**Background**
Where one concrete pour will meet the next, the fresh surface has to be roughened so that the next lift keys into it. Today, workers do this with rakes, bent over between rows of starter bars. We are a start-up that wants to rent contractors a small radio-controlled robot for the job. The first units must be on sites this season, and what we learn there will change the next ones.

**Goals**
- Press a pattern into unset, screeded concrete: hollows at least 6 mm deep, none deeper than 12 mm, and no more than 15 mm apart across the lane. No smooth wheel tracks may remain.
- Work equally well forward and in reverse, since many lanes are dead ends.
- Leave no more than 50 mm unworked beside the machine's flank.
- Travel at 0.2 m/s or more, and turn within a radius of 1 m.
- Run for two hours on a charge, at 24 V and a mean draw of 40 W.
- Let a site fitter replace single worn working parts with hand tools.

**Constraints**
- At most 450 mm wide and 450 mm long.
- At most 12 kg, so that one person can lift it over the bars.
- Wet cement, sun, and hosing down after every shift. Electronics and motors are to be sealed to IP65.
- It must take our 433 MHz receiver module (24 x 30 x 8 mm, 5 V), which has a fail-safe stop contact. Power to the drives must be cut within 1 s of losing the signal. There must also be a stop button on the machine, and neither stop may rely on software.
- Ten robots a year, at no more than 5,000 euros each for material and shop work.
- A small machine-building shop makes it. There is no money for moulds or press tools, and two fitters do all the assembly.

**Design reasoning**

**What a pass over fresh concrete asks**

I size everything for the 12 kg limit and assume that one end may carry 60% of it: 0.6 x 12 x 9.81 = 71 N. Two cases matter: driving while sunk to full depth, and steering while sunk. Lifting the robot by one end loads the joint between its halves.

**Carrying the robot on its own tools**

Wheels with a rake behind them would be simple, but the wheels leave tracks and the rake works in one direction only. So the robot stands on two full-width toothed rollers, 200 mm apart. They carry it, drive it and press the pattern. The working width is 326 mm in a machine 400 mm wide.

Two full-width rollers can't skid-steer. Splitting each into a left and a right half would allow it, but would leave a gap in the middle and tear the fresh ribs. I put an upright pin midway between the rollers instead. With 15 degrees of lock, the turning radius is 100 / tan 7.5° = 760 mm.

Both halves are the same roller module, turned end for end. This makes the robot work alike in both directions and halves the number of different frame parts.

**Ridges from a stack of discs**

A roller printed in one piece would be scrap after one broken tooth. I stack 15 blades, 4 mm thick, and 14 wheels, 19 mm wide, on a 20 mm square tube. Blades and wheel rims alternate every 11.5 mm. All are 100 mm across, with 21 teeth cut 6 mm deep. The wheels' drums, 80 mm across, stop the sinking at 10 mm.

Each disc goes on a quarter turn after the last. Since 21 teeth don't divide by four, this moves the teeth by a quarter of their pitch, and they don't all land together.

Steel blades would wear longest, but 30 of them weigh about 6 kg, against 1.1 kg in acetal, and would break the mass limit. The wheels are hollow PA12 shells. Foam cushions at both ends, cut 5 mm thick and squeezed to 3.5 mm, take up the stack's tolerance and its growth in the sun.

The aluminium tube has 2 mm walls. With 71 N in the middle of 350 mm it sees 6.2 N m, or 8 MPa on its 787 mm³.

**Clearing mortar in both directions**

Mortar would fill the gaps between the discs, so three combs of 3 mm wear steel reach into each roller. A finger laid against the drum like a scraper would wedge grit in reverse. Mine point at the roller's axis and end blunt, 1.5 mm off the drum and 1 mm off the blades' faces. Slots give 1.25 mm of adjustment each way.

**Turning a roller without a motor at its end**

A roller 50 mm in radius, sunk by 10 mm, first touches the concrete 30 mm ahead of its axis. If all 71 N acted there, it would need 2.1 N m.

The motor is a sealed worm gear motor that gives 1.3 N m at 100 rpm. With belts from 14 to 24 teeth at 95% efficiency, the roller gets 1.3 x 1.71 x 0.95 = 2.1 N m, and twice that for short peaks. The rated torque leaves no reserve for drag at combs and seals; if tests show it's needed, the motor must be stronger.

Set on the end of the roller, the 33 mm gearbox would push the unworked strip to 50 mm before it had a cover. So it sits above the roller, in the middle. Two universal joints and two 8 mm half shafts lead to a belt at each end, inside a cover 20 mm deep. At peak, each belt pulls 2.1 N m / 19.1 mm = 110 N. Idlers on eccentrics tension the belts, and sealed 6001 bearings behind lip seals carry the roller.

**The joint in the middle**

If the robot steers at a standstill, a roller scrubs sideways round the pin at a mean distance of 134 mm. With a friction coefficient of 1, this takes 71 N x 0.134 m = 9.5 N m. A 5 N m servo through a 24 to 48 tooth spur pair gives 5 x 2 x 0.95 = 9.5 N m. At rated torque that leaves no margin for blades held by stiff concrete, so the operator should steer while rolling. If the servo's peak, 15.2 N m at the pin, can't free them in tests, it must be stronger.

A 12 mm stainless pin in two flanged bushes takes the frame's weight and tilting, so the servo only has to steer. Lifting puts 71 N x 100 / 16.6 mm = 430 N on each bush; the tongue's slot nuts have to be worked out for it. A flat tongue joins the front crossbar to the steering beam, and two rods brace the beam against the crossbar 90 mm out on either side.

**Dry electronics and two hard stops**

The control box stands over the rear module, which keeps the robot short. The rear motor sits in a recess of the box that is open to the back and below. Most of its heat, its shafts and its replacement stay outside the sealed room.

The battery holds 6 x 3.6 V x 4.5 Ah = 97 Wh, enough for 2.4 hours at 40 W. It slides in through a sealed door in the left side.

On the box's back, the stop button would face away from someone in front, who would have to rely on the transmitter. So it stands on top of the lid, about 280 mm from the robot's front edge and 80 mm from the rear one, and can be hit from both ends. Its leads hang in a loop, so that the lid can be lifted by 50 mm to unplug them.

The button has two opening contacts. One is in the lead of the power relay's coil, the other in the gate lead of the transistor behind it. The receiver's fail-safe contact acts on both as well. Either stop cuts the drives without the controller.

Leads from the front motor, its encoder and the start button loop to a plug near the steering axis, so they flex little.

**Making ten a year without tools**

A mould for the box or the belt covers could never pay for itself at ten robots a year, so these parts are sintered in nylon. The box, lid, door and receiver housing are then sealed and painted. Side plates, tray and tongue are cut by laser and then drilled or bored. The frame's bars are slotted stock profile, milled to length. Blades are laser-cut and faced to 4 mm, because sheet thickness varies too much for the combs. Gear motors, belts, pulleys, joints, servo and connectors are bought.

**Assembly and disc changes**

The fitters stack the rollers first, then close the side plates round them with the bars, and add bearings, pulleys and combs. The tongue, front motor and head go on the front module. Box, servo, beam, gears and yoke are built up on the tray, which drops onto the rear module. Two screws and the braces' rod ends then join the halves. Board, battery and lid come last.

To change a disc, the fitter lifts off the combs, whose fingers stand between the discs. In front, a stay on the middle comb has to be unscrewed first. Then he removes one cover, the idler, belt, pulleys and side plate, and slides the discs off. The rear motor comes out backward on its plate with the box shut, once its half shafts are drawn back.

**Check against the brief**

- Pattern: spacing met, at 11.5 of 15 mm. The greatest depth is met at 10 of 12 mm, as long as the concrete carries the drums. Reaching 6 mm depends on when the robot goes on, and is to be tested. The rollers leave no wheel tracks.
- Both directions: met by layout. How well the combs clear is to be tested.
- Unworked strip: met, 37 of 50 mm.
- Speed: met at 24 V, with 0.31 m/s, or 0.24 m/s on the drums. A nearly flat pack at 18 V gives 0.23 m/s at best and less under load. On the drums it misses 0.2 m/s, with 0.18, so a faster motor or an earlier cut-off is needed, and that end is to be tested.
- Turning radius: met by geometry, 0.76 m at the middle and 0.96 m at the outer corner. A roller's ends slip by about a fifth there (163 / 760), so the pattern in tight turns is to be tested.
- Size: met, 400 mm wide and about 365 mm long with the rear leads. At full lock it spans about 440 x 410 mm.
- Mass: estimated at 9 to 10 kg, to be weighed.
- Two hours at 40 W: met by capacity. The draw itself is to be tested.
- Sealing: IP65 is to be tested on box, receiver and motors. The belt covers only keep splashes out.
- Wet cement and sun: not shown. Cement attacks bare aluminium, so parts like the roller cores and bars need a coating, and the box's heat has to be worked out.
- Receiver: met, with 38 x 41 x 45 mm of room and 5 V.
- Stops: met. The drives lose power 0.5 s after the signal, of 1 s allowed; the stopping distance is to be tested.
- Replacing single discs with hand tools: met, though the combs and a side plate must come off.
- Cost: not costed, nor is delivery this season shown; prices and lead times have to be asked. Two like modules, stock bars, bought drives and parts without moulds serve it.

Two weak spots remain, and both stay open. The halves can't roll against each other, so on an uneven slab one end of a roller lifts. Unless the contractors' slabs are flat enough, which has to be asked, the tongue needs a joint for this. At full lock, the front motor comes within about 24 mm of the box and about 7 mm of a plug on the box's front, so fingers must stay out. ISO 13854 asks for 25 mm, so this need is missed, and box and plugs must be set at least that far from the motor before release. The front leads' plug has to go about 30 mm further to the right. New places for the receiver's plug, for the wires behind both and for the front leads' loop have to be worked out with it. The model doesn't have this wider gap yet.

design.py (build123d, millimetres) builds the pieces and their assembly, and ends with product, the parts list, where each made piece names the folder of its shop programs. Its other words: bodies: what moves as one, the first standing still; joins: how the copies of a body hold; joints: a tree, each at 0 in the pose drawn; couples: gears, screws, belts and cables; rolls: how it runs on the floor; cables: drawn only; order: each copy with the way it comes from, and how far; show: about six seconds of the product at work; along: threaded on before the wire is fixed; yearly: how many are made in a year; spec: the ratings, loads, sizes and flows of such a product; drives: what moves each axis. Part 1 of 4:

FILE: design.py
"""Concrete joint roughening robot: two like roller modules, turned end for end, on an upright steering pin."""
import math
from collections import namedtuple

from build123d import *


# ---------------------------------------------------------------- screws
CLEAR = {3: 3.4, 4: 4.5, 5: 5.5, 8: 9}
COARSE_M3 = 3.6  # ISO 273 coarse, where both hole patterns are printed
PITCH = {3: 0.5, 4: 0.7, 5: 0.8, 8: 1.25}
CORE = {3: 2.5, 4: 3.3, 5: 4.2}
CAP_HEAD = {3: (5.5, 2.5), 4: (7, 3), 5: (8.5, 4)}  # ISO 4762: across, key
BUTTON_HEAD = {3: (5.7, 2), 4: (7.6, 2.5), 5: (9.5, 3)}  # ISO 7380: across, key
SINK = {3: 6.72, 4: 8.96}  # ISO 10642
WASHER = (4.3, 9, 0.8)  # ISO 7089 M4
WASHER_T = WASHER[2]
RUN_OUT = 4  # pitches of drilled hole under a blind thread
INSERT_D, INSERT_L, LONG_INSERT = 4, 4, 6
LEAD_IN, SEAT_LEAD = 0.5, 0.3
PRESS, BEARING_PRESS = 0.02, 0.01  # interference of dowels and of bearings
SLIDE = 0.02  # shafts that pulleys and couplings slide onto are so much under size

# ---------------------------------------------------------------- layout
WHEELBASE = 200
INNER = 175  # half the room between the side plates
WIDTH = 400
AXLE = 50
STEER = 15

# ---------------------------------------------------------------- roller
TIP_R, ROOT_R, DRUM_R = AXLE, 44, 40  # the drum limits the grooves to 10 deep
DISC_TEETH = 21  # a quarter turn on the core moves the teeth by a quarter of their pitch
BLADES, BLADE_T, DISC_PITCH = 15, 4, 23  # blades and wheels are faced to 0.02, so that the stack keeps the combs' pitch
WHEEL_L = DISC_PITCH - BLADE_T
WHEEL_WALL, WHEEL_FLANK, RIM_BASE, RIM_TIP = 2, 1.5, 11, 3
POWDER_HOLE, POWDER_AT, PLUG_PLAY = 8, 25, 0.2  # each wheel is a closed shell; a glued plug shuts the holes that its powder leaves by
STACK = ((BLADES - 1) * DISC_PITCH + BLADE_T) / 2
CUSHION_T, CUSHION_GAP = 5, 3.5  # as cut, and as squeezed: the two cushions take up the stack's tolerance and its growth in the sun
CLAMP_D, CLAMP_T, CLAMP_X = 72, 1.5, STACK + CUSHION_GAP
TUBE, TUBE_WALL, TUBE_R, DISC_BORE = 20, 2, 1, 20.4
COLLAR_D, COLLAR_T = TUBE, 1.5  # the stub's collar is a cone, which leads the discs onto the core
TUBE_END = CLAMP_X - COLLAR_T
CORE_SOCKET, CORE_SOCKET_L, STUB_PRESS = 16.4, 24, 0.04  # the core's ends are broached to size
STUB_SQUARE, STUB_D, STUB_IN, STUB_PIN, SPRING_PIN = CORE_SOCKET + STUB_PRESS, 21, CORE_SOCKET_L - 1, 12, 4
ROLLER_BEARING = (12, 28, 8, 17.1)  # 6001: bore, outside, width, over the inner ring
SEAL_LAND, SLEEVE_LEAD = 15, (0.4, 1)
ROLLER_SEAL = (SEAL_LAND, 28, 5)
ROLLER_FLOAT, SHIM_D, SHIM_T = 0.2, 18, 1  # each outer ring may slide so far in its housing
BEARING_X = INNER + ROLLER_FLOAT
SEAL_SLEEVE_X = CLAMP_X + CLAMP_T
SEAL_SLEEVE_L = BEARING_X - SEAL_SLEEVE_X
# One screw in each stub clamps pulley, shim, inner ring, seal sleeve and clamp plate against the collar; without it they all slide off
END_WASHER_D, END_WASHER_T, END_SPIGOT, STUB_SHORT, STUB_TAP, STUB_PLAY = 17, 1.5, 1.2, 1.5, 10, 0.01
KEY, KEY_L, KEYWAY = 4, 8, 2.5  # DIN 6885 A

# ---------------------------------------------------------------- belts, all under the covers
BELT_PITCH, BELT_TEETH, BELT_W = 5, 63, 9  # HTD 5M 315
BELT_BACK, BELT_LAND = 1.17, 0.57
BELT_TOOTH = [(0.58, 1.9), (1.07, 1.6), (1.43, 0.95), (1.6, 0)]
BIG_TEETH, SMALL_TEETH = 24, 14
BIG_R, SMALL_R = (n * BELT_PITCH / (2 * math.pi) for n in (BIG_TEETH, SMALL_TEETH))
CENTRES = 109.4
SHAFT_Z = AXLE + CENTRES
PULLEY_W, PULLEY_FLANGE, PULLEY_FLANGE_T = 11, 26, 1
# Two ball bearings side by side run on each belt's back. Their eccentric is drawn at half its throw: it takes up belts of 314.5 to 316
IDLER_BEARING = (17, 26, 5, 19.9)  # 6803
IDLER_AT, IDLER_OFFSET, IDLER_SHOULDER, IDLER_SEAT, IDLER_PIN = (-24, 50), 3.5, 19.5, 4.2, 2.5
IDLER_SCREW = (IDLER_AT[0], IDLER_AT[1] + IDLER_OFFSET)

# ---------------------------------------------------------------- module frame; side outlines are measured from the roller's axis
BAR, SLOT, SLOT_LIP, SLOT_ROOM, SLOT_DEEP, BAR_WEB = 20, 6.2, 1.6, 11, 6.1, 1.5  # 20 x 20 profile, slot 6
BAR_TAP = 14
DECK = 130  # top of the crossbars
CROSSBAR_AT = (0, DECK - BAR / 2 - AXLE)
LOW_BAR_AT = (-64, 23)
LOW_TOP = AXLE + LOW_BAR_AT[1] + BAR / 2
DOWEL_D, DOWEL_L, DOWEL_R = 6, 10, 8.5  # two dowels of each side plate lie in opposite slots of each bar
LOCATOR_D, LOCATOR_X, LOCATOR_DEEP = 8, 30, 4  # the dowels of tongue and tray stand in two seats of the crossbar's top slot
PLATE_T = 5
PLATE_OUT = INNER + PLATE_T
SIDE_OUTLINE = [((0, 0), 29), ((0, CENTRES), 18), (LOW_BAR_AT, 15)]
COVER_POSTS = [(0, 85), (0, 38), (-40, 2), (-52, 38)]
COVER_WALL, COVER_FACE, COVER_EDGE, COVER_SEAT, COVER_POST = 3, 2, 2, 16, 9.5
FOAM, FOAM_GAP, STOP_D = 3, 2, 6  # gaskets: as cut, as squeezed, and the pips that limit the squeeze
HOUSING_D, HOUSING_FLANGE, HOUSING_FLANGE_T, HOUSING_SCREW_R = 34, 50, 3.5, 20.5
HOUSING_LIP, HOUSING_LIP_T = 24, 1  # the shoulder between seal and bearing
HOUSING_IN = INNER - HOUSING_LIP_T - ROLLER_SEAL[2]
PULLEY_X = BEARING_X + ROLLER_BEARING[2] + SHIM_T
BELT_X = PULLEY_X + PULLEY_W / 2
KEY_X = PULLEY_X + (PULLEY_W - STUB_SHORT) / 2
COMB_T, COMB_L, COMB_PITCH, COMB_SCREW = 3, 112, 5 * DISC_PITCH, 32
COMB_FRONT, COMB_FLAT, COMB_GAP = -8, BAR / 2, 1  # from the low bar's middle; gap to the discs
# The fingers are bent down to point at the roller's axis and end blunt, 1.5 off the drum: they scrape both ways round and make no wedge
COMB_BEND, COMB_BEND_R, COMB_ROOT, COMB_TIP, FINGER_TIP = 35, 9, 6.5, 16.5, 2.6  # root and tip from the bend's end
COMB_SET = 1.25  # all its slots give so much each way
COMB_SLOT, COMB_SLOT_AT = 16, 16

# ---------------------------------------------------------------- drives
SHAFT_D, SHAFT_FLAT = 8, 7
SHAFT_BEARING = (SHAFT_D, 16, 5, 10.6)  # F688
BEARING_FLANGE, BEARING_FLANGE_T = 18, 1.1
GEARBOX_L, GEARBOX_W, GEARBOX_T, GEARBOX_END = 58, 40, 33, 18
CAN_D, CAN_L, MOTOR_OUT = 32, 42, 15
MOTOR_HOLES = [(u, v) for u in (-13, 35) for v in (-15, 15)]  # backward and up from the shaft
MOTOR_SOCKETS, MOTOR_SOCKETS_AT, SOCKET_BOSS = (-8, 8), 33, 11  # for the motor's and the encoder's plug, on the gearbox's top: across, and backward from the shaft
MOTOR_PILOT, MOTOR_PILOT_L = 13, 2
MOTOR_PLATE_T, MOTOR_PLATE_L, MOTOR_PLATE_RIM, MOTOR_PLATE_FEET, MOTOR_PLATE_TAP, MOTOR_SEAT = 8, 68, 1, (9, 27), 11.5, 5.5
MOTOR_PLATE_DOWELS, SMALL_DOWEL, MOTOR_DOWEL_DEEP = (-4, 18), 4, 7
MOTOR_DOWEL_SLOT = 5  # the front plate stands on one dowel in a hole, and is clocked by the other in a slot so long
# The rear plate slides into the box's recess from behind, with its motor on it: a groove runs on the two dowels and ends on the second, and its foot is screwed down in the open
REAR_PLATE_BACK, REAR_FOOT_H, REAR_FOOT_END, REAR_FOOT_R, REAR_FOOT_SCREWS = 41, 10, 66, 3.5, (49, 60)
GUIDE_W, GUIDE_DEEP, GUIDE_DOWEL_L, GUIDE_DOWEL_OUT = SMALL_DOWEL + 0.1, 3, 8, 2.5
COUPLING_D, COUPLING_L, COUPLING_IN, COUPLING_SCREW = 16, 35, 10, 6  # a universal joint: the half shaft finds its own line to the side plate
COUPLING_X = GEARBOX_T / 2 + MOTOR_OUT - COUPLING_IN
COUPLING_SCREWS = (COUPLING_SCREW, COUPLING_L - COUPLING_SCREW)
HALF_SHAFT_IN, HALF_SHAFT_OUT, HALF_SHAFT_FLAT = COUPLING_X + COUPLING_L - COUPLING_IN, 197, 12
MOTOR_TORQUE, MOTOR_RPM, BELT_YIELD = 1.3, 100, 0.95

# ---------------------------------------------------------------- tongue, head and stay, on the front module
TONGUE_T, TONGUE_W, TONGUE_HEAD, TONGUE_EAR = 8, 54, 72, 74
TONGUE_NUTS, TONGUE_SUNK = (-12, 0, 12), 1  # their screws lie so far under the face, and pass right through the nuts
BEAM_Y, BEAM_W = -35, 14  # the steering beam's bar, which the tongue is screwed to
TONGUE_SCREWS = [(-29, BEAM_Y), (29, BEAM_Y)]
FLOOR = DECK + TONGUE_T
HEAD_X, HEAD_Y, HEAD_W, HEAD_H, HEAD_T = 6, -131, 38, 86, 6
HEAD_FEET, HEAD_TAP = (-11, 11), 9
HEAD_SCREWS = [(u, v) for u in (-13, 13) for v in (30, 73)]
BUTTON_HIGH, HEAD_SLOT_HIGH, BOSS_HIGH, HEAD_SLOT, HOOD_SLOT = 59, 75, 8, 8, 9
HOOD_SKIRT, HOOD_L, HOOD_WALL, HOOD_LOW, HOOD_EAVE, HOOD_TAIL = 4.5, 49, 2, 22, 44.5, 55
HOOD_NOTCHES = (19, 11)  # open below, for the start button's nut and for its plug's arm
START_THREAD, START_BACK, START_SOCKET = 12, 10, 14  # the button's back is an M8 socket, slim enough for its hole and its nut
STAY_X, STAY_Y, STAY_EYE = 30, -146, 94
STAY_BOSS, STAY_T, STAY_LEDGE, STAY_SPAN = 24, 4, 21, (-22, 30)
SLEEVE_D, SLEEVE_L = 8, 24
LUG_W, LUG_FOOT, LUG_TAB = 10, 4, 5
EYE_D, EYE_T, BALL_D, BALL_W, EYE_REACH, EYE_THREAD = 14, 5.25, 9.52, 7, 30, 19  # M4 rod end
BRACE_FROM, BRACE_TO, BRACE_D, BRACE_L, BRACE_TAP = (90, -WHEELBASE / 2), (45, BEAM_Y), 7, 48, 15
EYE_WASHER = (4.3, 12, 1.6)  # DIN 7349 M4

# ---------------------------------------------------------------- steering, under the box
TRAY_T, TRAY_FRONT, NOSE_R, TRAY_EAR = 6, 10, 13, 97
TRAY_TOP = DECK + TRAY_T
BEAM_T, BEAM_HUB, BEAM_NECK, BEAM_SPIGOT = 10, 54, 6, 22  # at full lock the beam's ends stay 25 from yoke and tray, for a finger (ISO 13854)
PIN_D, PIN_PLAY, PIN_HEAD, PIN_HEAD_T, PIN_FLATS, PIN_THREAD = 12, 0.03, 15, 4, 13, 13
PIVOT_BUSH, PINION_BUSH = (PIN_D, 14, 9, 20), (8, 10, 5.5, 15)  # bore, outside, length, flange
END_PLAY = 0.2
MODULE, GEAR_TEETH, PINION_TEETH, GEAR_W, BACKLASH = 1.5, 48, 24, 9, 0.1
GEAR_SCREW_R, GEAR_TAP, PINION_SCREW_R, PINION_HUB = 20, 9, 8, 22
GEAR_Z = DECK - BEAM_T - BEAM_NECK - GEAR_W
END_STOP_R, END_SLOT, END_SLOT_DEEP = 27, (22, 8), 3  # a dowel in a slot under the gear ends the travel 2 degrees past the lock
SERVO_ANGLE = 45
SERVO_AT = tuple(MODULE * (GEAR_TEETH + PINION_TEETH) / 2 * f(math.radians(SERVO_ANGLE)) for f in (math.cos, math.sin))
SERVO_L, SERVO_W, SERVO_H, SERVO_END, HORN_D, HORN_T, HORN_PILOT = 56, 34, 40, 17, 24, 5, 6
SERVO_HOLES, HORN_HOLE = [(u, v) for u in (-13.5, 13.5) for v in (-13.5, 35.5)], HORN_D + 1.4
SERVO_TORQUE, SERVO_PEAK, GEAR_YIELD = 5, 8, 0.95
YOKE_H, YOKE_FLOOR = 33, 6
YOKE_Z = DECK - YOKE_H
YOKE_OUTLINE = [(-54, TRAY_FRONT), (66, TRAY_FRONT), (66, 64), (0, 64), (-54, 20)]
YOKE_SCREWS, YOKE_DOWEL, YOKE_SEAT = [(-47, 16), (-8, 48), (60, 17), (59, 57)], (10, 56), 8.5
YOKE_DOWEL_DEEP, GEAR_ROOM, TUB_WALL = 9, 4, 4
TUB_IN, TUB_TOP = MODULE * GEAR_TEETH / 2 + GEAR_ROOM, GEAR_Z + GEAR_W + 0.5  # yoke and gear cover shut the gears in, with their grease
GEAR_COVER_T, GEAR_COVER_PLAY, GEAR_COVER_WALL, NECK_RING, NECK_CORD, NECK_GROOVE = 5, 0.2, 5, 53, 2, (57, 2.6)
# The carrier of the pinion's bush floats in the yoke, and is screwed tight where the journal puts it
CARRIER_D, CARRIER_T, CARRIER_BOSS, CARRIER_BORE_L, CARRIER_SCREW_R, CARRIER_FLOAT = 38, 5, 16, 7, 14, 0.5
RAIL_X, RAIL_L, RAIL_SCREWS = 80, 45, (9, 36)
RAIL_SEAT = 7  # the screws' heads pass the lower slot's lips and bear on the profile's core
CORNER, CORNER_T, CORNER_HOLE = 28, 4, 18
BAR_FRONT = WHEELBASE / 2 - BAR / 2

# ---------------------------------------------------------------- control box
BOX_W, BOX_FRONT, BOX_BACK, BOX_R, BOX_WALL = 180, 10, 123, 5, 2.5
BOX_Y, BOX_L = (BOX_FRONT + BOX_BACK) / 2, BOX_BACK - BOX_FRONT
LID_Z, LID_T, LID_OVER = 210, 4, 1
LID_TOP = LID_Z + LID_T
GASKET_W, RIB_T, RIB_H = 3.5, 3, 10  # ribs inside the gasket keep the lid flat on it between the screws
BAND_Z, BAND_H, BAND_OUT = 199, 5, 2
COLUMN_IN, COLUMN_D = 6, 10
COLUMNS = [(u * (BOX_W / 2 - COLUMN_IN), y) for u in (-1, 1) for y in (BOX_FRONT + COLUMN_IN, BOX_BACK - COLUMN_IN)]
LID_SCREWS = COLUMNS + [(u * 28, y) for u in (-1, 1) for y in (BOX_FRONT + COLUMN_IN, BOX_BACK - COLUMN_IN)]
PAD_AT, PAD_SIZE, PAD_H = (55, 85), (34, 28), 3
# The rear drive stands outside the sealed room, in a recess that is open to the back and below: left and right, front, top
SHAFT_BAY, MOTOR_BAY = ((-87, 87), 91, 169), ((-19, 27), 81, 181.5)
INNER_WALL, SHAFT_SLOT = 2, 12
CORD, CORD_SEAT, RING_M3, RING_HORN = 1.5, 1.15, 3.5, 26  # O-rings round the servo's horn and the screws in floor and lid, in milled seats
# Each fitting in a wall or in the lid has its O-ring in a groove of its own flange, and its nut on the full wall; two flats on its thread key it in its hole
RING_M16, RING_M12, RING_M10, RING_M6, RING_SMA, RING_GROOVE = 16, 12, 10, 6, 6.5, 2
SMA, PANEL_PLAY, PANEL, PANEL_PAD = 6.35, 0.3, 4, 4  # round a fitting the wall is so thick, to so far from its hole
THREAD_FLATS = {16: 14, 12: 10.5, 10: 9, SMA: 5.5}
# A-coded round connectors: coupling thread; fixing thread, flange, face and depth of the socket; the ring's end and grip; the plug's body, bend and arm, or its length if straight
Connector = namedtuple("Connector", "thread fixing flange face deep ring grip body bend arm long")
M12, M8, LINK_TAIL = Connector(12, 16, 23, 4, 9, 17, 16, 14.5, 25, 29, 44), Connector(8, 10, 17, 3, 7, 10, 10, 9, 15, 22, 27), 10
PORT_Z = 186  # leaves room for a 19 mm socket wrench over the recess's roof
FRONT_PORT_AT, RADIO_PORT_AT = (19, PORT_Z), (40, PORT_Z)  # the two plugs stand far enough apart for a hand
REAR_PORT_AT, SWITCH_AT, VENT_AT = (47, PORT_Z), (30, 172), (70, 147)
STOP_AT = (-62, 102)  # on top of the lid, within reach from both ends
SERVO_Z, SERVO_PAD = FLOOR + 1.5, 1.5  # the floor is thicker under the servo and so far round it, for the seats
PACK, PACK_X, PACK_Y, PACK_Z = (78, 66, 45), -21, 55, FLOOR + 3.5  # 6 cells 21700 lying 3 by 2, with the protection board at their end
PACK_PLAY, BAY_LEAD = 1, 2
BAY = PACK[1] + 2 * PACK_PLAY
DOOR_HIGH, DOOR_OUT, DOOR_WALL, DOOR_SEAT = 52, 14, 3, 6
DOOR_SCREWS, RETAINER = [(11, 160), (99, 182)], (3, 5.5, 0.5)
BOARD_AT, BOARD_SIZE, BOARD_R, BOARD_Z, BOARD_T = (17, 78.5), (120, 77), 3, 191, 1.6
BOARD_NOTCH = (22, 7)  # round the rear socket and its nut
BOARD_HOLES = [(-34, -33.5), (55, -33.5), (-55, 33.5), (55, 33.5), (15, 7.5)]
SOCKETS = {"rear motor": (-49, -32), "rear encoder": (-22.5, -32), "front motor": (-10, -32), "front encoder": (2, -32), "start": (14, -32), "receiver": (26, -32),
           "servo": (42.5, -32), "switch": (52, 7.5), "battery": (50, 22), "stop": (-54, 15)}

# ---------------------------------------------------------------- receiver, on the lid
RADIO_W, RADIO_H, RADIO_R, RADIO_WALL, RADIO_FLOOR = 44, 50, 4, 3, 6
RADIO_FRONT, RADIO_CAP, RADIO_GAP, RADIO_L = 43, 8, FOAM_GAP, 45
RADIO_Z = LID_TOP + RADIO_H / 2
RADIO_START = RADIO_FRONT + RADIO_CAP + RADIO_GAP
RADIO_BACK = RADIO_START + RADIO_L + RADIO_GAP + RADIO_CAP
RADIO_TIES = [(-16.5, 19.5), (16.5, -19.5)]
RADIO_FEET, LAMP_AT = (8, 37), 6
RADIO_MODULE = (24, 30, 8)

UP = (Align.CENTER, Align.CENTER, Align.MIN)
DOWN = (Align.CENTER, Align.CENTER, Align.MAX)


# ================================================================ shared features
def facing(origin, way, x_dir=None):
    """A place whose z points along way."""
    return Plane(origin=origin, x_dir=x_dir, z_dir=way).location


def polar(r, angle):
    return r * math.cos(math.radians(angle)), r * math.sin(math.radians(angle))


def bore(d, deep):
    Cylinder(d / 2, deep, align=DOWN, mode=Mode.SUBTRACT)


def tapped(d, deep):
    bore(d, deep)
    bore(CORE[d], deep + RUN_OUT * PITCH[d])


def countersunk(d, deep, sunk=0):
    bore(CLEAR[d], deep)
    Cone(CLEAR[d] / 2, SINK[d] / 2 + sunk, (SINK[d] - CLEAR[d]) / 2 + sunk, align=DOWN, mode=Mode.SUBTRACT)


def counterbored(d, seat, deep):
    bore(CLEAR[d], deep)
    bore(CAP_HEAD[d][0] + 1, seat)


def lead_in(d, size=LEAD_IN):
    Cone(d / 2, d / 2 + size, size, align=DOWN, mode=Mode.SUBTRACT)


def insert_hole(long=LONG_INSERT):
    bore(INSERT_D, long + 2)


def seat_across(ring):
    return ring + 2 * CORD + 0.4


def ring_seat(ring):
    bore(seat_across(ring), CORD_SEAT)


def ring_groove(ring):
    """In a fitting's flange, which stands on z = 0."""
    add(make_ring(ring, ring + 2 * RING_GROOVE, CORD_SEAT), mode=Mode.SUBTRACT)


def thread_flats(d, long):
    with Locations(*[(u * (THREAD_FLATS[d] + 2) / 2, 0, 0) for u in (-1, 1)]):
        Box(2, d, long, align=DOWN, mode=Mode.SUBTRACT)


def keyed_outline(d):
    with BuildSketch() as outline:
        Circle((d + PANEL_PLAY) / 2)
        Rectangle(THREAD_FLATS[d] + PANEL_PLAY, 2 * d, mode=Mode.INTERSECT)
    return outline.sketch


def keyed_hole(d, deep):
    add(Solid.extrude(keyed_outline(d).face(), (0, 0, -deep)), mode=Mode.SUBTRACT)


def socket_mouth(size):
    """A connector's coupling thread and insert, from z = size.face down."""
    with Locations((0, 0, size.face)):
        bore(size.thread, 1)
        add(make_ring(size.thread - 3.6, size.thread, size.deep, DOWN), mode=Mode.SUBTRACT)


def key_socket(key, deep, z):
    with BuildSketch(Plane.XY.offset(z)) as socket:
        RegularPolygon(key / 2, 6, major_radius=False)
    extrude(socket.sketch, amount=-deep, mode=Mode.SUBTRACT)


def turned(profile):
    """Revolves the closed (r, z) profile about z."""
    with BuildSketch(Plane.XZ) as half:
        Polygon(*profile, align=None)
    revolve(half.sketch, axis=Axis.Z)


def hexagon(across, z, high):
    with BuildSketch(Plane.XY.offset(z)) as flats:
        RegularPolygon(across / 2, 6, major_radius=False)
    extrude(flats.sketch, amount=high)


def tangents(rounds):
    """The straights from each (centre, radius) to the next: start, end, and the angle of their outer side. A negative radius lies outside the loop."""
    runs = []
    for (a, ra), (b, rb) in zip(rounds, rounds[1:] + rounds[:1]):
        way = math.degrees(math.atan2(b[1] - a[1], b[0] - a[0]) - math.acos((ra - rb) / math.dist(a, b)))
        runs.append((Vector(a) + Vector(polar(ra, way)), Vector(b) + Vector(polar(rb, way)), way))
    return runs


def wrapped(rounds, grow=0):
    runs = tangents([(at, r + grow) for at, r in rounds])
    with BuildSketch() as outline:
        with BuildLine():
            for (start, end, _), following in zip(runs, runs[1:] + runs[:1]):
                Line(start, end)
                TangentArc(end, following[0], tangent=end - start)
        make_face()
    return outline.sketch


def side_outline(inset=0):
    """Three rounds and their tangents: the shape of side plate, gasket and cover."""
    return wrapped(SIDE_OUTLINE, -inset)


def disc_outline():
    step = 360 / DISC_TEETH
    with BuildSketch() as outline:
        with BuildLine():
            for k in range(DISC_TEETH):
                a = k * step
                ThreePointArc(polar(TIP_R, a - 0.2 * step), polar(TIP_R, a), polar(TIP_R, a + 0.2 * step))
                ThreePointArc(polar(TIP_R, a + 0.2 * step), polar(ROOT_R, a + 0.5 * step), polar(TIP_R, a + 0.8 * step))
        make_face()
    return outline.sketch


def profile_outline():
    """Corners of the 20 x 20 slotted section."""
    web = BAR_WEB / math.sqrt(2)
    half = [(BAR / 2, SLOT / 2), (BAR / 2 - SLOT_LIP, SLOT / 2), (BAR / 2 - SLOT_LIP, SLOT_ROOM / 2), (SLOT_ROOM / 2 + web, SLOT_ROOM / 2), (BAR / 2 - SLOT_DEEP, BAR / 2 - SLOT_DEEP - web)]
    side = [(u, -v) for u, v in half] + half[::-1] + [(BAR / 2, BAR / 2 - 0.6), (BAR / 2 - 0.6, BAR / 2)]
    return [p for turn in range(4) for u, v in side for p in [((u, v), (-v, u), (-u, -v), (v, -u))[turn]]]


def gear_outline(teeth):
    """Involute teeth, 20 degrees, with a tooth on +x."""
    r = MODULE * teeth / 2
    base, tip, root = r * math.cos(math.radians(20)), r + MODULE, r - 1.25 * MODULE
    involute = lambda x: math.tan(math.acos(base / x)) - math.acos(base / x)
    half = lambda x: math.degrees((math.pi * MODULE / 2 - BACKLASH) / (2 * r) + involute(r) - involute(max(x, base)))
    radii = [root + (tip - root) * k / 4 for k in range(5)]
    with BuildSketch() as outline:
        with BuildLine():
            for k in range(teeth):
                a = k * 360 / teeth
                Spline(*[polar(x, a - half(x)) for x in radii])
                RadiusArc(polar(tip, a - half(tip)), polar(tip, a + half(tip)), -tip)
                Spline(*[polar(x, a + half(x)) for x in radii[::-1]])
                RadiusArc(polar(root, a + half(root)), polar(root, a + 360 / teeth - half(root)), -root)
        make_face()
    return outline.sketch


# ================================================================ roller
def make_blade_disc():
    with BuildPart() as blade:
        extrude(disc_outline(), amount=BLADE_T)
        Box(DISC_BORE, DISC_BORE, BLADE_T, align=UP, mode=Mode.SUBTRACT)
    return blade.part


def make_groove_wheel():
    end = WHEEL_L / 2
    with BuildPart() as wheel:
        turned([(0, -end), (DRUM_R, -end), (DRUM_R, -RIM_BASE / 2), (TIP_R, -RIM_TIP / 2), (TIP_R, RIM_TIP / 2), (DRUM_R, RIM_BASE / 2), (DRUM_R, end), (0, end)])
        with BuildSketch() as notches:
            Circle(TIP_R + 1)
            add(disc_outline(), mode=Mode.SUBTRACT)
        extrude(amount=end, both=True, mode=Mode.SUBTRACT)
        with BuildSketch():  # the hollow between hub and drum
            Circle(DRUM_R - WHEEL_WALL)
            RectangleRounded(DISC_BORE + 2 * WHEEL_WALL, DISC_BORE + 2 * WHEEL_WALL, WHEEL_WALL, mode=Mode.SUBTRACT)
        extrude(amount=end - WHEEL_FLANK, both=True, mode=Mode.SUBTRACT)
        with BuildSketch():
            Rectangle(DISC_BORE, DISC_BORE)
            with Locations((POWDER_AT, 0)):
                Circle(POWDER_HOLE / 2)
        extrude(amount=end, both=True, mode=Mode.SUBTRACT)
        chamfer([e for e in wheel.edges().filter_by(GeomType.LINE) if abs(e.length - DISC_BORE) < 0.01 and abs(e.center().Z) > end - 0.01], LEAD_IN)
    return wheel.part


def make_wheel_plug():
    with BuildPart() as plug:
        Cylinder((POWDER_HOLE - PLUG_PLAY) / 2, WHEEL_L - 2 * PLUG_PLAY)
        chamfer(plug.edges().filter_by(GeomType.CIRCLE), SEAT_LEAD)
    return plug.part


def make_roller_core():
    with BuildPart() as core:
        with BuildSketch():
            RectangleRounded(TUBE, TUBE, TUBE_R)
            Rectangle(TUBE - 2 * TUBE_WALL, TUBE - 2 * TUBE_WALL, mode=Mode.SUBTRACT)
        extrude(amount=TUBE_END, both=True)
        with Locations(*[facing((0, 0, u * TUBE_END), (0, 0, u), (1, 0, 0)) for u in (-1, 1)]):
            Box(CORE_SOCKET, CORE_SOCKET, CORE_SOCKET_L, align=DOWN, mode=Mode.SUBTRACT)
        with Locations(*[facing((TUBE / 2, 0, u * (TUBE_END - STUB_PIN)), (1, 0, 0)) for u in (-1, 1)]):
            bore(SPRING_PIN, TUBE)
    return core.part


STUB_END, STUB_KEY, STUB_R = PULLEY_X + PULLEY_W - STUB_SHORT - TUBE_END, KEY_X - TUBE_END, (ROLLER_BEARING[0] - STUB_PLAY) / 2
STUB_PROFILE = [(STUB_D / 2 - 1, -STUB_IN), (STUB_D / 2, 1 - STUB_IN), (STUB_D / 2, (COLLAR_D - STUB_D) / 2), (COLLAR_D / 2 - COLLAR_T, COLLAR_T), (STUB_R, COLLAR_T),
                (STUB_R, STUB_END - LEAD_IN), (STUB_R - LEAD_IN, STUB_END)]


def make_stub_shaft():
    with BuildPart() as stub:
        turned([(0, -STUB_IN), *STUB_PROFILE, (0, STUB_END)])
        with BuildSketch():  # the square that is pressed into the core
            Circle(STUB_D)
            Rectangle(STUB_SQUARE, STUB_SQUARE, mode=Mode.SUBTRACT)
        extrude(amount=-STUB_IN, mode=Mode.SUBTRACT)
        with Locations(*[Rot(0, 0, a) * Pos(STUB_SQUARE / 2, 0, -STUB_IN) * Rot(0, 45, 0) for a in range(0, 360, 90)]):  # its lead-in
            Box(LEAD_IN * math.sqrt(2), STUB_SQUARE, LEAD_IN * math.sqrt(2), mode=Mode.SUBTRACT)
        with Locations(facing((STUB_SQUARE / 2, 0, -STUB_PIN), (1, 0, 0))):
            bore(SPRING_PIN, STUB_SQUARE)
        with BuildSketch(Plane((ROLLER_BEARING[0] / 2, 0, STUB_KEY), (0, 0, 1), (1, 0, 0))):
            SlotOverall(KEY_L, KEY)
        extrude(amount=-KEYWAY, mode=Mode.SUBTRACT)
        with Locations((0, 0, STUB_END)):
            tapped(4, STUB_TAP)
    return stub.part


def make_seal_sleeve():  # the seal's hardened and ground land
    r, big = ROLLER_BEARING[0] / 2, SEAL_LAND / 2
    with BuildPart() as sleeve:
        turned([(r, 0), (big, 0), (big, SEAL_SLEEVE_L - SLEEVE_LEAD[1]), (big - SLEEVE_LEAD[0], SEAL_SLEEVE_L), (r, SEAL_SLEEVE_L)])
    return sleeve.part


END_SPIGOT_D = ROLLER_BEARING[0] - 0.1
END_WASHER_PROFILE = [(END_SPIGOT_D / 2 - SEAT_LEAD, -END_SPIGOT), (END_SPIGOT_D / 2, SEAT_LEAD - END_SPIGOT), (END_SPIGOT_D / 2, 0), (END_WASHER_D / 2, 0), (END_WASHER_D / 2, END_WASHER_T)]


def make_end_washer():
    with BuildPart() as washer:
        turned([(0, -END_SPIGOT), *END_WASHER_PROFILE, (0, END_WASHER_T)])
        with Locations((0, 0, END_WASHER_T)):
            countersunk(4, END_WASHER_T + END_SPIGOT)
    return washer.part


def make_stack_cushion():
    with BuildPart() as cushion:
        with BuildSketch():
            Circle(CLAMP_D / 2)
            Rectangle(DISC_BORE, DISC_BORE, mode=Mode.SUBTRACT)
        extrude(amount=CUSHION_T)
    return cushion.part


def make_clamp_plate():
    with BuildPart() as plate:
        with BuildSketch():
            Circle(CLAMP_D / 2)
            Circle((ROLLER_BEARING[0] + 0.3) / 2, mode=Mode.SUBTRACT)
        extrude(amount=CLAMP_T)
    return plate.part


# ================================================================ module frame
SIDE_SEATS = [((0, 0), HOUSING_D), ((0, CENTRES), SHAFT_BEARING[1] - BEARING_PRESS)]
HOUSING_TAPS = [polar(HOUSING_SCREW_R, a) for a in (90, 210, 330)]
CROSSBAR_DOWELS = [(CROSSBAR_AT[0], CROSSBAR_AT[1] + u * DOWEL_R) for u in (-1, 1)]
LOW_BAR_DOWELS = [(LOW_BAR_AT[0] + u * DOWEL_R, LOW_BAR_AT[1]) for u in (-1, 1)]


def make_side_plate():
    with BuildPart() as plate:
        extrude(side_outline(), amount=PLATE_T)
        for at, d in SIDE_SEATS:
            with Locations((*at, PLATE_T)):
                bore(d, PLATE_T)
            with Locations((*at, PLATE_T), facing((*at, 0), (0, 0, -1))):
                lead_in(d, SEAT_LEAD)
        with BuildSketch():
            with Locations(CROSSBAR_AT, LOW_BAR_AT):
                Circle(CLEAR[5] / 2)
            with Locations(*CROSSBAR_DOWELS, *LOW_BAR_DOWELS):
                Circle((DOWEL_D - PRESS) / 2)
            with Locations(IDLER_SCREW):
                Circle(4 / 2)
            with Locations(*COVER_POSTS, *HOUSING_TAPS):
                Circle(3 / 2)
        extrude(amount=PLATE_T, mode=Mode.SUBTRACT)
    return plate.part


HOUSING_NOSE, HOUSING_FLOOR = HOUSING_IN - PLATE_OUT, INNER - PLATE_OUT
SPIGOT_PLAY = 0.04
HOUSING_R, HOUSING_SEAT = (HOUSING_D - SPIGOT_PLAY) / 2, ROLLER_BEARING[1] / 2
HOUSING_OUTSIDE = [(HOUSING_R - LEAD_IN, HOUSING_NOSE), (HOUSING_R, HOUSING_NOSE + LEAD_IN), (HOUSING_R, 0), (HOUSING_FLANGE / 2, 0), (HOUSING_FLANGE / 2, HOUSING_FLANGE_T)]
SEAL_SEAT = [(HOUSING_SEAT + LEAD_IN, HOUSING_NOSE), (HOUSING_SEAT, HOUSING_NOSE + 1), (HOUSING_SEAT, HOUSING_FLOOR - HOUSING_LIP_T), (HOUSING_LIP / 2, HOUSING_FLOOR - HOUSING_LIP_T)]
BEARING_SEAT = [(HOUSING_SEAT + LEAD_IN, HOUSING_FLANGE_T), (HOUSING_SEAT, HOUSING_FLANGE_T - LEAD_IN), (HOUSING_SEAT, HOUSING_FLOOR), (HOUSING_LIP / 2, HOUSING_FLOOR)]


def make_bearing_housing():  # the seal goes in from the roller's side and the bearing from the belt's
    with BuildPart() as housing:
        turned(HOUSING_OUTSIDE + BEARING_SEAT + SEAL_SEAT[::-1])
        with Locations((0, 0, HOUSING_FLANGE_T)), PolarLocations(HOUSING_SCREW_R, 3):
            countersunk(3, HOUSING_FLANGE_T)
    return housing.part


def slotted_bar(length):
    with BuildSketch() as section:
        Polygon(*profile_outline(), align=None)
        Circle(CORE[5] / 2, mode=Mode.SUBTRACT)
    extrude(section.sketch, amount=length)


LOCATOR_SEAT = (LOCATOR_D + PRESS, LOCATOR_DEEP + 0.5)
LOCATOR_SEATS = [(0, BAR / 2, INNER + u * LOCATOR_X) for u in (-1, 1)]


def make_frame_bar():
    with BuildPart() as bar:
        slotted_bar(2 * INNER)
        with Locations((0, 0, 2 * INNER), facing((0, 0, 0), (0, 0, -1))):
            bore(5, BAR_TAP)
        with Locations(*[facing(at, (0, 1, 0)) for at in LOCATOR_SEATS]):  # on the low bars they face away from the combs
            bore(*LOCATOR_SEAT)
    return bar.part


def comb_back():
    """What lies on the low bar, up to the bend."""
    with BuildSketch() as back:
        with Locations((0, COMB_FRONT)):
            Rectangle(COMB_L, COMB_FLAT - COMB_FRONT, align=(Align.CENTER, Align.MIN))
        fillet(back.vertices().group_by(Axis.Y)[0], 1)
        with Locations((-COMB_SCREW, 0), (COMB_SCREW, 0)):
            SlotOverall(4 + 2 * COMB_SET, CLEAR[4], rotation=90, mode=Mode.SUBTRACT)
        with Locations((-COMB_SLOT_AT, 0), (COMB_SLOT_AT, 0)):  # the stay lug's screw passes through one of these
            SlotOverall(COMB_SLOT + CLEAR[4] / 2, 4 + 2 * COMB_SET, mode=Mode.SUBTRACT)
    return back.sketch


def comb_fingers():
    """From the bend's end on. They lift the mortar out between blades and wheels; their outer sides follow the wheels' rims."""
    near, root = BLADE_T / 2 + COMB_GAP, (DISC_PITCH - RIM_TIP) / 2 - COMB_GAP
    finger = [(near, COMB_ROOT), (near, COMB_TIP), (near + FINGER_TIP, COMB_TIP), (root, COMB_ROOT)]
    corners = [(k * DISC_PITCH + u * x, y) for k in range(-2, 3) for u in (-1, 1) for x, y in finger[::u]]
    with BuildSketch() as fingers:
        Polygon((COMB_L / 2, 0), *corners[-2:0:-1], (-COMB_L / 2, 0), align=None)
        fillet([v for v in fingers.vertices() if abs(v.Y - COMB_ROOT) < 0.01], 1)
    return fingers.sketch


def make_comb():
    bend = Axis((0, COMB_FLAT, -COMB_BEND_R), (-1, 0, 0))
    with BuildPart() as comb:
        extrude(comb_back(), amount=COMB_T)
        revolve(comb.faces().sort_by(Axis.Y)[-1], bend, COMB_BEND)
        extrude((Pos(0, COMB_FLAT) * comb_fingers()).rotate(bend, COMB_BEND), amount=COMB_T, dir=(0, *polar(1, 90 - COMB_BEND)))
    return comb.part


def belt_cover(hand):
    deep = WIDTH / 2 - PLATE_OUT
    with BuildPart() as cover:
        extrude(Pos(0, 0, FOAM_GAP) * side_outline(), amount=deep - FOAM_GAP)
        fillet(cover.faces().sort_by(Axis.Z)[-1].edges(), COVER_EDGE)
        extrude(side_outline(COVER_WALL), amount=deep - COVER_FACE, mode=Mode.SUBTRACT)
        with Locations(*COVER_POSTS):  # each post seals its own screw on the gasket; its pip stops on the side plate
            Cylinder(STOP_D / 2, FOAM_GAP, align=UP)
            with Locations((0, 0, FOAM_GAP)):
                Cylinder(COVER_POST / 2, deep - FOAM_GAP - 1, align=UP)
            with Locations((0, 0, deep)):
                counterbored(3, deep - COVER_SEAT, deep)
        if hand < 0:
            mirror(about=Plane.XY, mode=Mode.REPLACE)
    return cover.part


def make_right_belt_cover():
    return belt_cover(1)


def make_left_belt_cover():
    return belt_cover(-1)


def make_cover_gasket():
    with BuildPart() as gasket:
        with BuildSketch():
            add(side_outline())
            for spots, d in (([(0, 0)], HOUSING_FLANGE + 1), ([(0, CENTRES)], PULLEY_FLANGE + 2), ([IDLER_SCREW], IDLER_SHOULDER + 2 * IDLER_OFFSET + 1),
                             ([CROSSBAR_AT, LOW_BAR_AT], CAP_HEAD[5][0] + 1.5), (COVER_POSTS, STOP_D + 0.4)):
                with Locations(*spots):
                    Circle(d / 2, mode=Mode.SUBTRACT)
        extrude(amount=FOAM)
    return gasket.part


IDLER_STEP, IDLER_R = BELT_X - IDLER_BEARING[2] - PLATE_OUT, (IDLER_BEARING[0] + BEARING_PRESS) / 2
IDLER_L = IDLER_STEP + 2 * IDLER_BEARING[2] + LEAD_IN
IDLER_PROFILE = [(IDLER_R - LEAD_IN, IDLER_L), (IDLER_R, IDLER_L - LEAD_IN), (IDLER_R, IDLER_STEP), (IDLER_SHOULDER / 2, IDLER_STEP), (IDLER_SHOULDER / 2, 0)]
IDLER_PIN_AT, IDLER_PIN_DEEP = (-5, 0), 6


def make_idler_eccentric():  # turned against the belt by a pin in its face, then clamped by its screw
    with BuildPart() as eccentric:
        turned([(0, IDLER_L), *IDLER_PROFILE, (0, 0)])
        with Locations((IDLER_OFFSET, 0, IDLER_L)):
            counterbored(4, IDLER_SEAT, IDLER_L)
        with Locations((*IDLER_PIN_AT, IDLER_L)):
            bore(IDLER_PIN, IDLER_PIN_DEEP)
    return eccentric.part


# ================================================================ drives
HALF_SHAFT_L = HALF_SHAFT_OUT - HALF_SHAFT_IN


def make_half_shaft():
    long, r = HALF_SHAFT_L, (SHAFT_D - SLIDE) / 2
    with BuildPart() as shaft:
        turned([(0, 0), (r - LEAD_IN, 0), (r, LEAD_IN), (r, long - LEAD_IN), (r - LEAD_IN, long), (0, long)])
        with Locations((SHAFT_FLAT, 0, HALF_SHAFT_FLAT / 2), (SHAFT_FLAT, 0, long - HALF_SHAFT_FLAT / 2)):
            Box(SHAFT_D, SHAFT_D, HALF_SHAFT_FLAT, mode=Mode.SUBTRACT)
    return shaft.part


MOTOR_PLATE_HOLE, MOTOR_PLATE_WEB = COUPLING_D + 2, MOTOR_PILOT_L + 0.5
MOTOR_PLATE_TOP, MOTOR_PLATE_LOW, REAR_PLATE_LOW = GEARBOX_W / 2 + MOTOR_PLATE_RIM, FLOOR - SHAFT_Z, TRAY_TOP - SHAFT_Z
GUIDE_ENDS = (-GEARBOX_END - GUIDE_W, MOTOR_PLATE_DOWELS[1])


def gearbox_seat():
    """Pilot and screws in a motor plate; x backward, y up from the shaft."""
    with Locations((0, 0, MOTOR_PLATE_T)):
        bore(MOTOR_PLATE_HOLE, MOTOR_PLATE_T - MOTOR_PLATE_WEB)
        with Locations(*MOTOR_HOLES):
            counterbored(4, MOTOR_SEAT, MOTOR_PLATE_T)
    with Locations(facing((0, 0, 0), (0, 0, -1))):
        bore(MOTOR_PILOT, MOTOR_PLATE_WEB)
        lead_in(MOTOR_PILOT, SEAT_LEAD)


def make_motor_plate():
    left, right, low, top = -GEARBOX_END, MOTOR_PLATE_L - GEARBOX_END, MOTOR_PLATE_LOW, MOTOR_PLATE_TOP
    with BuildPart() as plate:
        with BuildSketch() as flat:
            Polygon((left, low), (right, low), (right, top), (left, top), align=None)
            fillet(flat.vertices(), 2)
        extrude(amount=MOTOR_PLATE_T)
        gearbox_seat()
        with Locations(*[facing((u, low, MOTOR_PLATE_T / 2), (0, -1, 0)) for u in MOTOR_PLATE_FEET]):
            tapped(4, MOTOR_PLATE_TAP)
        with Locations(facing((MOTOR_PLATE_DOWELS[0], low, MOTOR_PLATE_T / 2), (0, -1, 0))):
            bore(SMALL_DOWEL + PRESS, MOTOR_DOWEL_DEEP)
        with BuildSketch(Plane((MOTOR_PLATE_DOWELS[1], low, MOTOR_PLATE_T / 2), (1, 0, 0), (0, 1, 0))):
            SlotOverall(MOTOR_DOWEL_SLOT, SMALL_DOWEL + PRESS)
        extrude(amount=MOTOR_DOWEL_DEEP, mode=Mode.SUBTRACT)
    return plate.part


def make_rear_motor_plate():  # leads the gearbox's heat into the tray
    left, low, top, foot = -GEARBOX_END, REAR_PLATE_LOW, MOTOR_PLATE_TOP, REAR_PLATE_LOW + REAR_FOOT_H
    with BuildPart() as plate:
        with BuildSketch() as flat:
            Polygon((left, low), (REAR_FOOT_END, low), (REAR_FOOT_END, foot), (REAR_PLATE_BACK, foot), (REAR_PLATE_BACK, top), (left, top), align=None)
            instep, *corners = flat.vertices().sort_by_distance((REAR_PLATE_BACK, foot, 0))
            fillet(corners, 2)
            fillet(flat.vertices().sort_by_distance(instep)[0], REAR_FOOT_R)
        extrude(amount=MOTOR_PLATE_T)
        gearbox_seat()
        with Locations(*[facing((u, foot, MOTOR_PLATE_T / 2), (0, 1, 0)) for u in REAR_FOOT_SCREWS]):
            bore(CLEAR[4], REAR_FOOT_H)
        with BuildSketch(Plane((sum(GUIDE_ENDS) / 2, low, MOTOR_PLATE_T / 2), (1, 0, 0), (0, 1, 0))):
            SlotCenterToCenter(GUIDE_ENDS[1] - GUIDE_ENDS[0], GUIDE_W)
        extrude(amount=GUIDE_DEEP, mode=Mode.SUBTRACT)
    return plate.part


# ================================================================ tongue, head and stay
MOTOR_PLATE_X = GEARBOX_T / 2 + MOTOR_PLATE_T / 2
TONGUE_TOP_SINKS = [(x, -WHEELBASE / 2) for x in TONGUE_NUTS]
TONGUE_MOTOR_SINKS, REAR_MOTOR_FEET = [(MOTOR_PLATE_X, u - WHEELBASE / 2) for u in MOTOR_PLATE_FEET], [(MOTOR_PLATE_X, u + WHEELBASE / 2) for u in REAR_FOOT_SCREWS]
TONGUE_MOTOR_DOWELS, REAR_MOTOR_DOWELS = ([(MOTOR_PLATE_X, y + u) for u in MOTOR_PLATE_DOWELS] for y in (-WHEELBASE / 2, WHEELBASE / 2))
TONGUE_LOCATORS, TRAY_LOCATORS = ([(u * LOCATOR_X, y) for u in (-1, 1)] for y in (-WHEELBASE / 2, WHEELBASE / 2))
TONGUE_HEAD_TAPS = [HEAD_X + u for u in HEAD_FEET]


def make_tongue():
    half, head, ear, bar, back = TONGUE_W / 2, TONGUE_HEAD / 2, TONGUE_EAR / 2, -WHEELBASE / 2, BEAM_Y + BEAM_W / 2
    side = [(ear, bar - 6), (ear, bar + 6), (half, bar + 16), (half, back - BEAM_W - 9), (head, back - BEAM_W), (head, back)]
    with BuildPart() as tongue:
        with BuildSketch() as flat:
            Polygon((HEAD_X - HEAD_W / 2, HEAD_Y + HEAD_T), (half, HEAD_Y + HEAD_T), (half, bar - 16), *side, *[(-x, y) for x, y in side[::-1]], (HEAD_X - HEAD_W / 2, bar - 18), align=None)
            fillet(flat.vertices(), 3)
        extrude(amount=TONGUE_T)
        with Locations((0, 0, TONGUE_T)):
            with Locations(*TONGUE_SCREWS):
                bore(CLEAR[5], TONGUE_T)
            with Locations(*TONGUE_TOP_SINKS):
                countersunk(4, TONGUE_T, TONGUE_SUNK)
            for spots, d in ((TONGUE_LOCATORS, LOCATOR_D), (TONGUE_MOTOR_DOWELS, SMALL_DOWEL)):
                with Locations(*spots):
                    bore(d - PRESS, TONGUE_T)
        with Locations(*[facing((*at, 0), (0, 0, -1)) for at in TONGUE_MOTOR_SINKS]):
            countersunk(4, TONGUE_T)
        with Locations(*[facing((x, HEAD_Y + HEAD_T, TONGUE_T / 2), (0, -1, 0)) for x in TONGUE_HEAD_TAPS]):
            tapped(4, HEAD_TAP)
    return tongue.part

def make_head_plate():
    with BuildPart() as plate:
        with BuildSketch() as flat:
            with Locations((0, -TONGUE_T - 2)):
                Rectangle(HEAD_W, HEAD_H + TONGUE_T + 2, align=(Align.CENTER, Align.MIN))
            fillet(flat.vertices().group_by(Axis.Y)[-1], 3)
            with Locations(*HEAD_SCREWS):
                SlotOverall(HOOD_SLOT, CLEAR[3], rotation=90, mode=Mode.SUBTRACT)
            with Locations((0, HEAD_SLOT_HIGH)):
                SlotOverall(HEAD_SLOT, CLEAR[3], rotation=90, mode=Mode.SUBTRACT)
            with Locations((0, BUTTON_HIGH)):
                add(keyed_outline(12), mode=Mode.SUBTRACT)  # for a 12 mm panel button
            with Locations((0, BOSS_HIGH)):
                Circle(5 / 2, mode=Mode.SUBTRACT)
        extrude(amount=HEAD_T)
        with Locations(*[(u, -TONGUE_T / 2, HEAD_T) for u in HEAD_FEET]):
            countersunk(4, HEAD_T)
    return plate.part


def make_head_hood():
    """Splash hood over the front gearbox and the start button's back; x across, y inward, z up from the tongue."""
    top = HEAD_H - 1
    with BuildPart() as hood:
        with BuildSketch(Plane.YZ):
            Polygon((0, HOOD_LOW), (HOOD_SKIRT, HOOD_LOW), (HOOD_SKIRT, HOOD_EAVE), (HOOD_L, HOOD_EAVE), (HOOD_L, HOOD_TAIL), (HOOD_SKIRT, top), (0, top), align=None)
        extrude(amount=HEAD_W / 2, both=True)
        with BuildSketch(Plane.YZ):
            Polygon((HOOD_SKIRT, HOOD_EAVE), (HOOD_L, HOOD_EAVE), (HOOD_L, HOOD_TAIL - 2.5), (HOOD_SKIRT, top - 2.5), align=None)
        extrude(amount=HEAD_W / 2 - HOOD_WALL, both=True, mode=Mode.SUBTRACT)
        with BuildSketch(Plane.XZ):
            SlotCenterToCenter(2 * BUTTON_HIGH, HOOD_NOTCHES[0], rotation=90)
        extrude(amount=-HOOD_SKIRT, mode=Mode.SUBTRACT)
        with BuildSketch(Plane.YZ), Locations((START_SOCKET + M8.bend - HEAD_T, 0)):
            SlotCenterToCenter(2 * BUTTON_HIGH, HOOD_NOTCHES[1], rotation=90)
        extrude(amount=-HEAD_W / 2, mode=Mode.SUBTRACT)
        with Locations(*[facing((u, 0, v), (0, -1, 0)) for u, v in HEAD_SCREWS]):
            bore(INSERT_D, HOOD_SKIRT)
    return hood.part


STAY_HOLE = (STAY_X - HEAD_X, HEAD_Y - STAY_Y)  # across, and forward of the head's face


def make_stay_bracket():
    """x across, y up from the tongue's top, z forward."""
    r, (left, right) = STAY_BOSS / 2, STAY_SPAN
    with BuildPart() as bracket:
        with BuildSketch() as upright:
            with BuildLine():
                shoulder = Vector(polar(r, 25)) + Vector(0, BOSS_HIGH)
                foot = shoulder.X + shoulder.Y * math.tan(math.radians(25))
                ThreePointArc(shoulder, (0, BOSS_HIGH + r), (-shoulder.X, shoulder.Y))
                Polyline((-shoulder.X, shoulder.Y), (-foot, 0), (left, 0), (left, -STAY_T), (right, -STAY_T), (right, 0), (foot, 0), shoulder)
            make_face()
            fillet([v for v in upright.vertices() if abs(abs(v.X) - foot) < 0.01], 4.5)
        extrude(amount=STAY_T)
        with Locations(((left + right) / 2, -STAY_T / 2, 0)):
            Box(right - left, STAY_T, STAY_LEDGE, align=UP)
        with Locations((0, BOSS_HIGH, STAY_T)):
            bore(CLEAR[5], STAY_T)
        with Locations(facing((STAY_HOLE[0], 0, STAY_HOLE[1]), (0, 1, 0))):
            bore(CLEAR[4], STAY_T)
    return bracket.part


def sleeve_with(hole):
    with BuildPart() as sleeve:
        Cylinder(SLEEVE_D / 2, SLEEVE_L, align=UP)
        chamfer(sleeve.edges().filter_by(GeomType.CIRCLE), LEAD_IN)
        with Locations((0, 0, SLEEVE_L)):
            bore(hole, SLEEVE_L)
    return sleeve.part


def make_stay_sleeve():
    return sleeve_with(4)


def make_stay_spacer():
    return sleeve_with(CLEAR[4])


LUG_EYE = (STAY_Y + WHEELBASE / 2 - LOW_BAR_AT[0], STAY_EYE - LOW_TOP - COMB_T)  # from its screw's foot: inward, up
LUG_X = STAY_X - BALL_W / 2 - LUG_W


def make_stay_lug():
    u, v = LUG_EYE
    with BuildPart() as lug:
        with BuildSketch() as side:
            Polygon((-6, 0), (u + LUG_TAB, 0), (u + LUG_TAB, v + LUG_TAB), (u - LUG_TAB, v + LUG_TAB), (u - LUG_TAB, LUG_FOOT), (-6, LUG_FOOT), align=None)
            fillet([p for p in side.vertices() if p.Y > 1 and p.X > 0], 4)
            with Locations(LUG_EYE):
                Circle(4 / 2, mode=Mode.SUBTRACT)
        extrude(amount=LUG_W)
        with Locations(facing((0, LUG_FOOT, LUG_W / 2), (0, 1, 0))):
            bore(CLEAR[4], LUG_FOOT)
    return lug.part


def make_brace():
    with BuildPart() as brace:
        Cylinder(BRACE_D / 2, BRACE_L)
        chamfer(brace.edges().filter_by(GeomType.CIRCLE), LEAD_IN)
        with Locations(*[facing((0, 0, u * BRACE_L / 2), (0, 0, u)) for u in (-1, 1)]):
            tapped(4, BRACE_TAP)
    return brace.part


# ================================================================ steering
BEAM_HUB_TOP, BEAM_HUB_LOW = BEAM_T - 1 - END_PLAY, YOKE_Z + YOKE_FLOOR + 1 + END_PLAY - (DECK - BEAM_T)
NECK_LEAD = 1
BEAM_EYES = [(u * BRACE_TO[0], BRACE_TO[1]) for u in (-1, 1)]


def make_steering_beam():
    with BuildPart() as beam:
        with BuildSketch() as plan:
            with Locations((0, BEAM_Y)):
                SlotCenterToCenter(2 * BRACE_TO[0], BEAM_W)
            Rectangle(BEAM_HUB, -BEAM_Y, align=(Align.CENTER, Align.MAX))
            Circle(BEAM_HUB / 2)
            fillet([v for v in plan.vertices() if abs(v.Y - BEAM_Y - BEAM_W / 2) < 0.01 and abs(v.X) < BEAM_HUB / 2 + 1], 6)
        extrude(amount=BEAM_T)
        with BuildSketch(Plane.XY.offset(BEAM_HUB_TOP)), Locations((0, -NOSE_R - 2)):  # room for the tray's nose and the bush's flange
            Rectangle(2 * BEAM_HUB, BEAM_HUB, align=(Align.CENTER, Align.MIN))
        extrude(amount=BEAM_T, mode=Mode.SUBTRACT)
        # the neck turns in the gear cover's O-ring
        turned([(0, 0), (BEAM_HUB / 2, 0), (BEAM_HUB / 2, NECK_LEAD - BEAM_NECK), (BEAM_HUB / 2 - NECK_LEAD, -BEAM_NECK), (0, -BEAM_NECK)])
        Cylinder((BEAM_SPIGOT - SPIGOT_PLAY) / 2, -BEAM_HUB_LOW, align=DOWN)
        with Locations((0, 0, BEAM_HUB_TOP), facing((0, 0, BEAM_HUB_LOW), (0, 0, -1))):
            bore(PIVOT_BUSH[1], BEAM_HUB_TOP - BEAM_HUB_LOW)
            lead_in(PIVOT_BUSH[1], SEAT_LEAD)
        with Locations(*[facing((*at, -BEAM_NECK), (0, 0, -1)) for at in GEAR_HOLES]):
            tapped(4, GEAR_TAP)
        with BuildSketch():
            with Locations(*BEAM_EYES):
                Circle(4 / 2)
            with Locations(*TONGUE_SCREWS):
                Circle(5 / 2)
        extrude(amount=BEAM_T, mode=Mode.SUBTRACT)
    return beam.part


END_STOP_AT, END_SLOT_AT = (0, -END_STOP_R), (0, 0.5 - END_STOP_R)


def make_steering_gear():
    with BuildPart() as gear:
        extrude(gear_outline(GEAR_TEETH), amount=GEAR_W)
        with Locations((0, 0, GEAR_W)):
            bore(BEAM_SPIGOT, GEAR_W)
            lead_in(BEAM_SPIGOT)
        with Locations(*[facing((*at, 0), (0, 0, -1)) for at in GEAR_HOLES]):
            countersunk(4, GEAR_W)
        with BuildSketch(), Locations(END_SLOT_AT):
            SlotOverall(*END_SLOT)
        extrude(amount=END_SLOT_DEEP, mode=Mode.SUBTRACT)
    return gear.part


PINION_Z = GEAR_Z - 0.5
PINION_TOP, JOURNAL_L, PILOT_L, PINION_SEAT = SERVO_Z - HORN_T - PINION_Z, 6, 2, 4
JOURNAL_D, PILOT_D = PINION_BUSH[0] - PIN_PLAY, HORN_PILOT - SPIGOT_PLAY
PINION_JOURNAL = [(JOURNAL_D / 2 - LEAD_IN, -JOURNAL_L), (JOURNAL_D / 2, LEAD_IN - JOURNAL_L), (JOURNAL_D / 2, 0)]
PINION_NOSE = [(PILOT_D / 2 - LEAD_IN, PINION_TOP + PILOT_L), (PILOT_D / 2, PINION_TOP + PILOT_L - LEAD_IN), (PILOT_D / 2, PINION_TOP), (PINION_HUB / 2, PINION_TOP)]
PINION_HOLES, GEAR_HOLES = ([polar(r, a) for a in range(first, 360, 90)] for r, first in ((PINION_SCREW_R, 0), (GEAR_SCREW_R, 45)))


def make_pinion():
    with BuildPart() as pinion:
        extrude(gear_outline(PINION_TEETH), amount=GEAR_W)
        turned([(0, -JOURNAL_L), *PINION_JOURNAL, (PINION_HUB / 2, 0), *PINION_NOSE[::-1], (0, PINION_TOP + PILOT_L)])
        with Locations(*[facing((*at, 0), (0, 0, -1)) for at in PINION_HOLES]):
            counterbored(3, PINION_SEAT, PINION_TOP)
    return pinion.part


PIN_GRIP, RELIEF_D, RELIEF_W = TRAY_TOP - YOKE_Z, 6.2, 2
PIN_PROFILE = [(PIN_HEAD / 2, 0), ((PIN_D - PIN_PLAY) / 2, 0), ((PIN_D - PIN_PLAY) / 2, LEAD_IN - PIN_GRIP), ((PIN_D - PIN_PLAY) / 2 - LEAD_IN, -PIN_GRIP),
               (RELIEF_D / 2, -PIN_GRIP), (RELIEF_D / 2, -PIN_GRIP - RELIEF_W), (4, -PIN_GRIP - RELIEF_W), (4, 1 - PIN_GRIP - PIN_THREAD), (3, -PIN_GRIP - PIN_THREAD)]


def make_steering_pin():
    with BuildPart() as pin:
        turned([(0, PIN_HEAD_T), (PIN_HEAD / 2, PIN_HEAD_T), *PIN_PROFILE, (0, -PIN_GRIP - PIN_THREAD)])
        with Locations((0, PIN_FLATS / 2 + 2, 0), (0, -PIN_FLATS / 2 - 2, 0)):
            Box(PIN_HEAD, 4, PIN_HEAD_T, align=UP, mode=Mode.SUBTRACT)
    return pin.part


def nose(half):
    """The tapered lug round the steering pin, from y = TRAY_FRONT forward."""
    foot = Vector(half, TRAY_FRONT)
    touch = polar(NOSE_R, math.degrees(math.atan2(foot.Y, foot.X) - math.acos(NOSE_R / foot.length)))
    with BuildSketch() as lug:
        with BuildLine():
            Polyline((-touch[0], touch[1]), (-half, TRAY_FRONT), foot, touch)
            ThreePointArc(touch, (0, -NOSE_R), (-touch[0], touch[1]))
        make_face()
    return lug.sketch
